**Hand-over after the visit: fixed shelf for 19-inch cabinets**

The customer installs network and security cabinets. Routers, recorders and small uninterruptible supplies often have no rack ears, so he needs a plain fixed shelf, one rack unit (44.45 mm) high at most. He will take 4,000 a year.

**Load**
- 100 kg, static: evenly spread, or on four 20 mm feet with up to 25 kg each. Feet stand 80 to 340 mm apart across the cabinet and 220 to 240 mm front to rear.
- Sag no more than 5 mm, lasting set under 1 mm.
- Some boxes are deeper than the shelf and overhang it.
- Many boxes breathe from below: at least 4% of the top must be open.

**Cabinet**
- Four uprights to IEC 60297, with 9.5 mm square holes for M6 cage nuts in their front faces and their side faces.
- The side faces stand 466.5 to 467.5 mm apart, and each can be drawn in by 1.5 mm.
- Front to rear, the side-face holes are 130 to 170 mm apart in one cabinet family and 230 to 280 mm in the other. One shelf must suit both.
- The front opening is 450 mm wide. Six units can be cleared during fitting.
- An earth braid hangs at the rear right, with a 12 mm lug for an M5 screw. Bond: 0.1 ohm or less.

**Limits**
- Height 25 mm, so that most of the unit stays usable. Depth 350 mm, for the cables behind.
- 2 kg, because one fitter holds it in place while he starts the screws.
- Dry indoor air. Black, RAL 9004, like the cabinets.

**Cost and maker**
Works cost should stay under 14 dollars. Our sheet-metal shop will make it. Its presses take tools no larger than 450 by 350 mm, and hand finishing is its bottleneck.

**Design reasoning**

**What the load asks**

100 kg is 981 N. The hardest case for the cross-cabinet beams is a narrow box with feet 80 mm apart: 490 N at each side × 192 mm from foot to upright = 94 N·m at mid-width. I rate the shelf at 120 kg evenly spread, to keep a fifth in hand. That is 1,177 N, or 294 N a screw.

**Getting 100 kg into the uprights**

1. *Screw to the side faces, front and rear.* Ears on the front faces would be simpler to reach. But with the load centred 150 mm behind them, they must hold 147 N·m. Over the 31.75 mm between the outer holes of one unit, that is a 4.6 kN couple. Four side screws see only about 245 N each.

2. *Edges down.* An upturned tray has the same stiffness, but its rim stops a deep box from overhanging. So the deck is flat on top and all four flanges hang below it.

3. *465 mm wide, 315 mm deep, 22 mm high.* The width leaves 1.5 to 2.5 mm between the side faces, which the uprights take up. A shelf under 450 mm would pass straight through the opening, but would need about 8 mm of loose packing at each side. I accept that this one must be rolled: at 20 degrees it measures 465 cos 20 + 22 sin 20 = 444 mm across and 180 mm high, so it needs five free units.

4. *Two pairs of slots in each side flange.* The slots are 7 mm wide for M6. The outer ones are 45 mm long and centred 128.5 mm from the middle; the inner ones are 38 mm long at 74.5 mm. Screw centres can stand 219 to 295 mm or 118 to 180 mm apart, which covers both cabinet families and leaves at least 5 mm of shift each way. One slot through both ranges would cut the flange into two 7.5 mm strips over 95 mm. Two slots leave a 12.5 mm bridge.

**Keeping thin steel from folding up**

5. *Mild steel S235, 1.0 mm.* As a plain strip over the 313 mm between flanges, the deck would see 0.0067 N/mm² × 313² / 8 × 6 = 490 MPa, twice yield. A 1.5 mm tray without ribs weighs about 2.1 kg, over the limit. I keep 1.0 mm and support it.

6. *Two Z-section stiffeners, front to rear.* Their webs stand 86 mm either side of centre. The widest bay is then 172 mm, and the same strip sum gives 150 MPa. At the 120 kg rating each stiffener takes about 159/465 of the load, 400 N. Its moment is 400 × 0.313 / 8 = 15.7 N·m, and its foot sees about 15.7 / 0.015 / 10 = 105 MPa.

7. *Return lips, 10 mm.* The front and rear flanges share the 94 N·m. Across the 21 mm between deck and lower edge, each carries a 2.25 kN couple. A plain flange offers at best a third of its own section, 7 mm², and sees 320 MPa: it yields. A lip with its bend has 10 mm². Even if the lip takes everything, it sees 225 MPa, under the 235 MPa yield. At 30 kg a foot the couple is 2.7 kN, and the lip alone would see 270 MPa. With the flange's 7 mm² it is 2,700 / 17 = 159 MPa at best, and even 2 mm² from the flange keeps it under yield, at 225 MPa.

8. *Side lips, 196 mm long.* On the inner slots the ends of the side flanges overhang, and the lips give them a lower chord there. They stop 59.5 mm short of each end, so that the brake's punch can fold the long flanges. Their 3 mm reliefs fall under the bridge between two slots, not under a slot.

**Air through the deck, ribs between the vents**

9. *Twelve slots, 65 × 9 mm, at 45 degrees.* They open 68 cm² of 1,465 cm², or 4.6%, and a 20 mm foot cannot drop in. The columns are 90 mm apart and the rows 70 mm. Laid across, the slots would leave 25 mm between columns for a stiffener 24 mm wide. Laid front to rear, they would leave 5 mm between rows. Slanted, they leave 41 mm and 21 mm.

**Earth and screws**

10. *Tapped M5 collar in the rear flange, 180 mm right of centre.* The collar brings the thread to 2.1 mm, where the sheet alone gives 1 mm. A 14 mm circle stays bare for the 12 mm lug. The coated slots are no reliable bond.

11. *Screws at mid-height, 11 mm up.* A 12 mm washer under the head clears the front flange by 2.5 mm at the slot's end. At 4 N·m an M6 screw clamps with about 4 / (0.2 × 0.006) = 3.3 kN. With friction of 0.15 that holds 500 N against 294 N. If a joint slips, the slot's edge lands on the screw within a millimetre.

**Making 4,000 a year**

- *Tray:* turret punched, folded on the brake, TIG welded at the corners. The flat blank is about 522 × 372 mm, too large for the shop's press tools. Every 4,000 dollars of special tooling would also add a dollar a shelf in the first year. The process asks for few punch shapes, one inside bend radius (1 mm), slots clear of the bends (5.5 mm here) and 2.4 mm corner reliefs. The side flanges butt behind the front and rear ones with a 0.3 mm weld gap, so only four short seams need grinding.
- *Stiffeners:* 8,000 a year, meant for a short progressive die. The flat blank is about 339 × 37 mm, which leaves 111 mm along the tool's 450 mm side for guides. I estimate 1.22 dollars each with the tool, against 1.83 laser cut; this is still to be confirmed.
- *Finish:* black powder, about 80 microns, after welding, so that the welds are covered too. The earth point is plugged.
- *Bought for the cabinet side:* four M6 × 16 hex-socket screws, washers and cage nuts.

**Order of assembly**

1. Punch the blank; draw and tap the earth collar; deburr.
2. Fold the lips, then the side flanges, then the front and rear flanges.
3. Turn each stiffener 25 degrees, lift it between the lips and swing it straight. It is 312.7 mm long and the lips leave 295 mm; turned, it spans 289 mm.
4. Spot weld each stiffener seven times to the deck and once through each end tab.
5. Weld and grind the corners; plug the earth point; coat.
6. On site, clip in the cage nuts, roll the shelf in, level it, start all four screws, tighten, and fit the braid.

**Check against the brief**

- 100 kg, sag up to 5 mm, set under 1 mm: to be tested. At 120 kg on the outer slots I estimate 2.3 mm of sag when evenly spread and 4.3 mm on feet 80 mm apart, with set under 0.1 mm. Narrow feet with the screws in the inner slots are the case to test first.
- 25 kg on a 20 mm foot: to be tested; I set the limit at 30 kg.
- Flat top for overhanging boxes: met.
- Open area 4%: met, 4.6% before coating.
- Side faces 466.5 to 467.5 mm apart: met, with the uprights drawn in by up to about 1.2 mm each, of the 1.5 mm allowed.
- Both hole spacings: met, 118 to 180 mm for the 130 to 170 mm family and 219 to 295 mm for the 230 to 280 mm one.
- Fitting within six units: met, five needed.
- Height 25 mm: met, 22 mm. Depth 350 mm: met, 315 mm.
- Mass 2 kg: met, about 1.6 kg (203 cm³ × 7.85 g/cm³).
- Earth bond 0.1 ohm: to be tested on the fitted shelf.
- Dry indoor air, black RAL 9004: met, by the powder coat.
- 14 dollars: not costed; our shop must price the whole shelf first. The thin sheet, the tray without its own die, the stamped stiffeners and the short corner seams serve it.

Weak spots, accepted except where left open:
- The shelf sags more than a stiff chassis would, so 5 mm should stay free below it.
- I estimate local peaks of 200 to 220 MPa at the rating, beside the tab welds, the side-lip reliefs and the screws. The upper figure is only 6% under yield, so this one stays open: the peaks need a closer calculation, with narrow feet and the screws in the inner slots.
- The screws are not captive, and the equipment must come off before the shelf does.

design.py (build123d, millimetres) builds the pieces and their assembly, and ends with product, the parts list, where each made piece names the folder of its shop programs. Its other words: bodies: what moves as one, the first standing still; joins: how the copies of a body hold; order: each copy with the way it comes from, and how far; stands: false if it is held, hung or bolted down; mounted: what a wall, door or bench holds; part_of: the larger machine; carries: the load of its use; yearly: how many are made in a year; spec: the ratings, loads, sizes and flows of such a product; turn: leaves its place by turning; tools: tool points with their payload.

FILE: design.py
"""19-inch fixed rack shelf, 1U: a folded, stiffened steel tray that is screwed between a cabinet's uprights."""
from build123d import *

WIDTH, DEPTH, HEIGHT = 465, 315, 22
SHEET = 1  # tray and stiffeners
BEND_R = 1  # inside, all bends
LIP = 10  # return lips, the lower chords of all four flanges
SIDE_LIP_L = 196  # the side lips run past the inner slots, and leave the brake's punch room at the corners
LIP_RELIEF = 3  # width of the round-ended cut at each end of a side lip
SEAM = 0.3  # root gap of the corner welds
RELIEF = 2.4  # where two bends meet; the corner weld that fills it, ground flush, is not drawn

VENT_L, VENT_W, VENT_ANGLE = 65, 9, -45
VENT_COLUMNS, VENT_ROWS = 4, 3
VENT_PITCH_X, VENT_PITCH_Y = 90, 70
VENT_Y = 6  # the field lies a little toward the rear

SLOT_W = 7  # clearance for the M6 screws of 19-inch (IEC 60297) cage nuts
SLOT_Z = HEIGHT / 2
SLOTS = [(74.5, 38), (128.5, 45)]  # middle from the shelf's centre, and length; mirrored front to rear

EARTH_X, EARTH_Z = 180, HEIGHT / 2  # earth point in the rear flange, for the cabinet's bonding braid
EARTH_THREAD, EARTH_COLLAR = 5, 1.1  # M5 in a drawn collar of this height
EARTH_LAND = 14  # bare metal round it, under the braid's lug and toothed washer

STIFFENER_X = 86  # webs of two Z sections under the deck, between the vent columns
STIFFENER_H = 16  # so shallow that a long driver passes under them to the mounting screws
STIFFENER_TOP, STIFFENER_FOOT = 15, 10  # the flange against the deck, and the free one
TAB_L, TAB_H = 15, 11  # end tabs, which lap the front and rear flanges
TAB_PLAY = 0.3  # both ends together; the flanges spring by as much under the electrodes
SETBACK = 8  # a stiffener's flanges end so far before its tabs, and leave the die's punches room
SWING = 25  # turned so far, a stiffener passes between the lips

STEEL = "mild steel S235"
RATED_KG = 120  # static, evenly spread; on feet of 20 mm, 30 kg a foot at most

OUTER_R = BEND_R + SHEET
SIDE_L = DEPTH - 2 * (SHEET + SEAM)  # the side flanges butt behind the front and rear flanges
LIP_L = WIDTH - 2 * (SHEET + SEAM)  # the long lips lie between the side flanges
STIFFENER_L = DEPTH - 2 * SHEET - TAB_PLAY  # over its tabs
ON_BASE, HANGING = (Align.CENTER, Align.MIN), (Align.CENTER, Align.MAX)


def lipped_section(span):
    """The deck, with a flange and its return lip at each end."""
    with BuildSketch() as section:
        RectangleRounded(span, HEIGHT, OUTER_R, align=ON_BASE)
        offset(amount=-SHEET, mode=Mode.SUBTRACT)
        Rectangle(span - 2 * LIP, SHEET, align=ON_BASE, mode=Mode.SUBTRACT)
    return section.sketch


def make_tray():
    with BuildPart() as tray:
        # Deck with the front and rear flanges
        with BuildSketch(Plane.YZ):
            add(lipped_section(DEPTH))
        extrude(amount=LIP_L / 2, both=True)
        # Deck cut back to where the side bends begin
        with Locations((0, 0, HEIGHT)), GridLocations(WIDTH, 0, 2, 1):
            Box(2 * OUTER_R, DEPTH, 2 * OUTER_R, mode=Mode.SUBTRACT)
        # Ends of the front and rear flanges, which close the corners
        with BuildSketch(Plane.YZ):
            with Locations((0, HEIGHT / 2)), GridLocations(DEPTH - SHEET, 0, 2, 1):
                Rectangle(SHEET, HEIGHT - 2 * OUTER_R)
        extrude(amount=WIDTH / 2, both=True)
        # Side flanges
        with BuildSketch(Plane.XZ):
            RectangleRounded(WIDTH, 2 * HEIGHT, OUTER_R)
            offset(amount=-SHEET, mode=Mode.SUBTRACT)
            Rectangle(WIDTH, HEIGHT, align=HANGING, mode=Mode.SUBTRACT)
        extrude(amount=SIDE_L / 2, both=True)
        # Their middles, cut free between two reliefs and folded in as lips
        with BuildSketch(Plane.YZ):
            Rectangle(SIDE_LIP_L, OUTER_R, align=ON_BASE)
            with GridLocations(SIDE_LIP_L + LIP_RELIEF, 0, 2, 1):
                SlotCenterToCenter(2 * OUTER_R, LIP_RELIEF, rotation=90)
        extrude(amount=WIDTH / 2, both=True, mode=Mode.SUBTRACT)
        with BuildSketch(Plane.XZ):
            add(lipped_section(WIDTH))
            Rectangle(WIDTH, OUTER_R, align=ON_BASE, mode=Mode.INTERSECT)
        extrude(amount=SIDE_LIP_L / 2, both=True)
        # Corner reliefs
        with Locations((0, 0, HEIGHT)), GridLocations(WIDTH, DEPTH, 2, 2):
            Box(2 * RELIEF, 2 * RELIEF, 2 * RELIEF, mode=Mode.SUBTRACT)
        # Vents
        with BuildSketch(Plane.XY.offset(HEIGHT)):
            with Locations((0, VENT_Y)), GridLocations(VENT_PITCH_X, VENT_PITCH_Y, VENT_COLUMNS, VENT_ROWS):
                SlotOverall(VENT_L, VENT_W, rotation=VENT_ANGLE)
        extrude(amount=-SHEET, mode=Mode.SUBTRACT)
        # Mounting slots
        with BuildSketch(Plane.YZ):
            for y, length in SLOTS:
                with Locations((-y, SLOT_Z), (y, SLOT_Z)):
                    SlotOverall(length, SLOT_W)
        extrude(amount=WIDTH / 2, both=True, mode=Mode.SUBTRACT)
        # Earth point: a tapped collar, drawn inward
        with Locations(Plane.XZ.offset(-DEPTH / 2)), Locations((EARTH_X, EARTH_Z)):
            Cylinder((EARTH_THREAD + SHEET) / 2, SHEET + EARTH_COLLAR, align=(Align.CENTER, *ON_BASE))
            Hole(EARTH_THREAD / 2, SHEET + EARTH_COLLAR)
    return tray.part


def make_stiffener():
    rise, end = (STIFFENER_H - SHEET) / 2, (STIFFENER_L - SHEET) / 2  # to the middle of the sheet
    top, foot, tab = (size - SHEET / 2 for size in (STIFFENER_TOP, STIFFENER_FOOT, TAB_L))
    with BuildPart() as stiffener:
        # Web, top flange and foot
        with BuildSketch(Plane.XZ):
            with BuildLine():
                FilletPolyline((-top, rise), (0, rise), (0, -rise), (foot, -rise), radius=BEND_R + SHEET / 2)
            trace(line_width=SHEET)
        extrude(amount=STIFFENER_L / 2 - SETBACK, both=True)
        # End tabs, turned away from the foot so that an electrode reaches them
        with BuildSketch():
            with BuildLine():
                FilletPolyline((-tab, end), (0, end), (0, -end), (-tab, -end), radius=BEND_R + SHEET / 2)
            trace(line_width=SHEET)
        extrude(amount=TAB_H / 2, both=True)
    return stiffener.part


if __name__ == "__main__":
    stiffener, stiffener_z = make_stiffener(), HEIGHT - SHEET - STIFFENER_H / 2
    assembly = Compound(children=[
        Location() * make_tray(),  # Tray-1
        Location((STIFFENER_X, 0, stiffener_z)) * stiffener,  # Stiffener-1
        Location((-STIFFENER_X, 0, stiffener_z), (0, 0, 180)) * stiffener,  # Stiffener-2
    ])

BLACK = "#2e2e30 paint"  # RAL 9004 powder
SIDES = ((1, 1), (2, -1))  # copy number, and its side along x

product = {
    "name": "19-inch fixed rack shelf, 1U",
    "yearly": 4000,
    "pieces": {
        "Tray": {"folder": "tray", "material": STEEL, "finish": BLACK},
        "Stiffener": {"folder": "stiffener", "material": STEEL, "finish": BLACK},
    },
    "bodies": {"shelf": ["Tray-1", "Stiffener-1", "Stiffener-2"]},
    # Seven spot welds to the deck, and one through each tab by an offset electrode; flat copper backing on the show faces
    "joins": [[f"Stiffener-{n}", "Tray-1", "weld"] for n, _ in SIDES],
    "order": [
        {"put": ["Tray-1"]},
        *[{"put": [f"Stiffener-{n}"], "turn": {"at": [s * (STIFFENER_X - TAB_L / 2), 0, 0], "axis": [0, 0, 1], "angle": SWING},
           "from": [0, 0, -1], "travel": 2 * HEIGHT} for n, s in SIDES],
    ],
    "stands": False,
    # Held only at four slots, by ISO 7380 M6 x 16 hex-socket screws (4 mm key), washers and cage nuts that are not drawn
    "mounted": ["Tray-1"],
    "part_of": "19-inch cabinet",
    "carries": [{"on": ["Tray-1"], "newtons": round(RATED_KG * 9.81)}],
    "spec": {
        "size": [WIDTH, DEPTH, HEIGHT],
        "grams": 1500,
        "rated_kg": RATED_KG,
        # The shelf has no ears, and bolts between side faces whose spacing is the cabinet maker's own
        "mates": [["Tray-1", f"M{EARTH_THREAD}"]],  # the bonding braid's screw
        # It is wider than the 450 between the posts: it is rolled 20 degrees, in five free units, before it is pulled
        "swap": {"pull": [0, -1, 0], "grip": "Tray-1", "tools": True},
    },
}
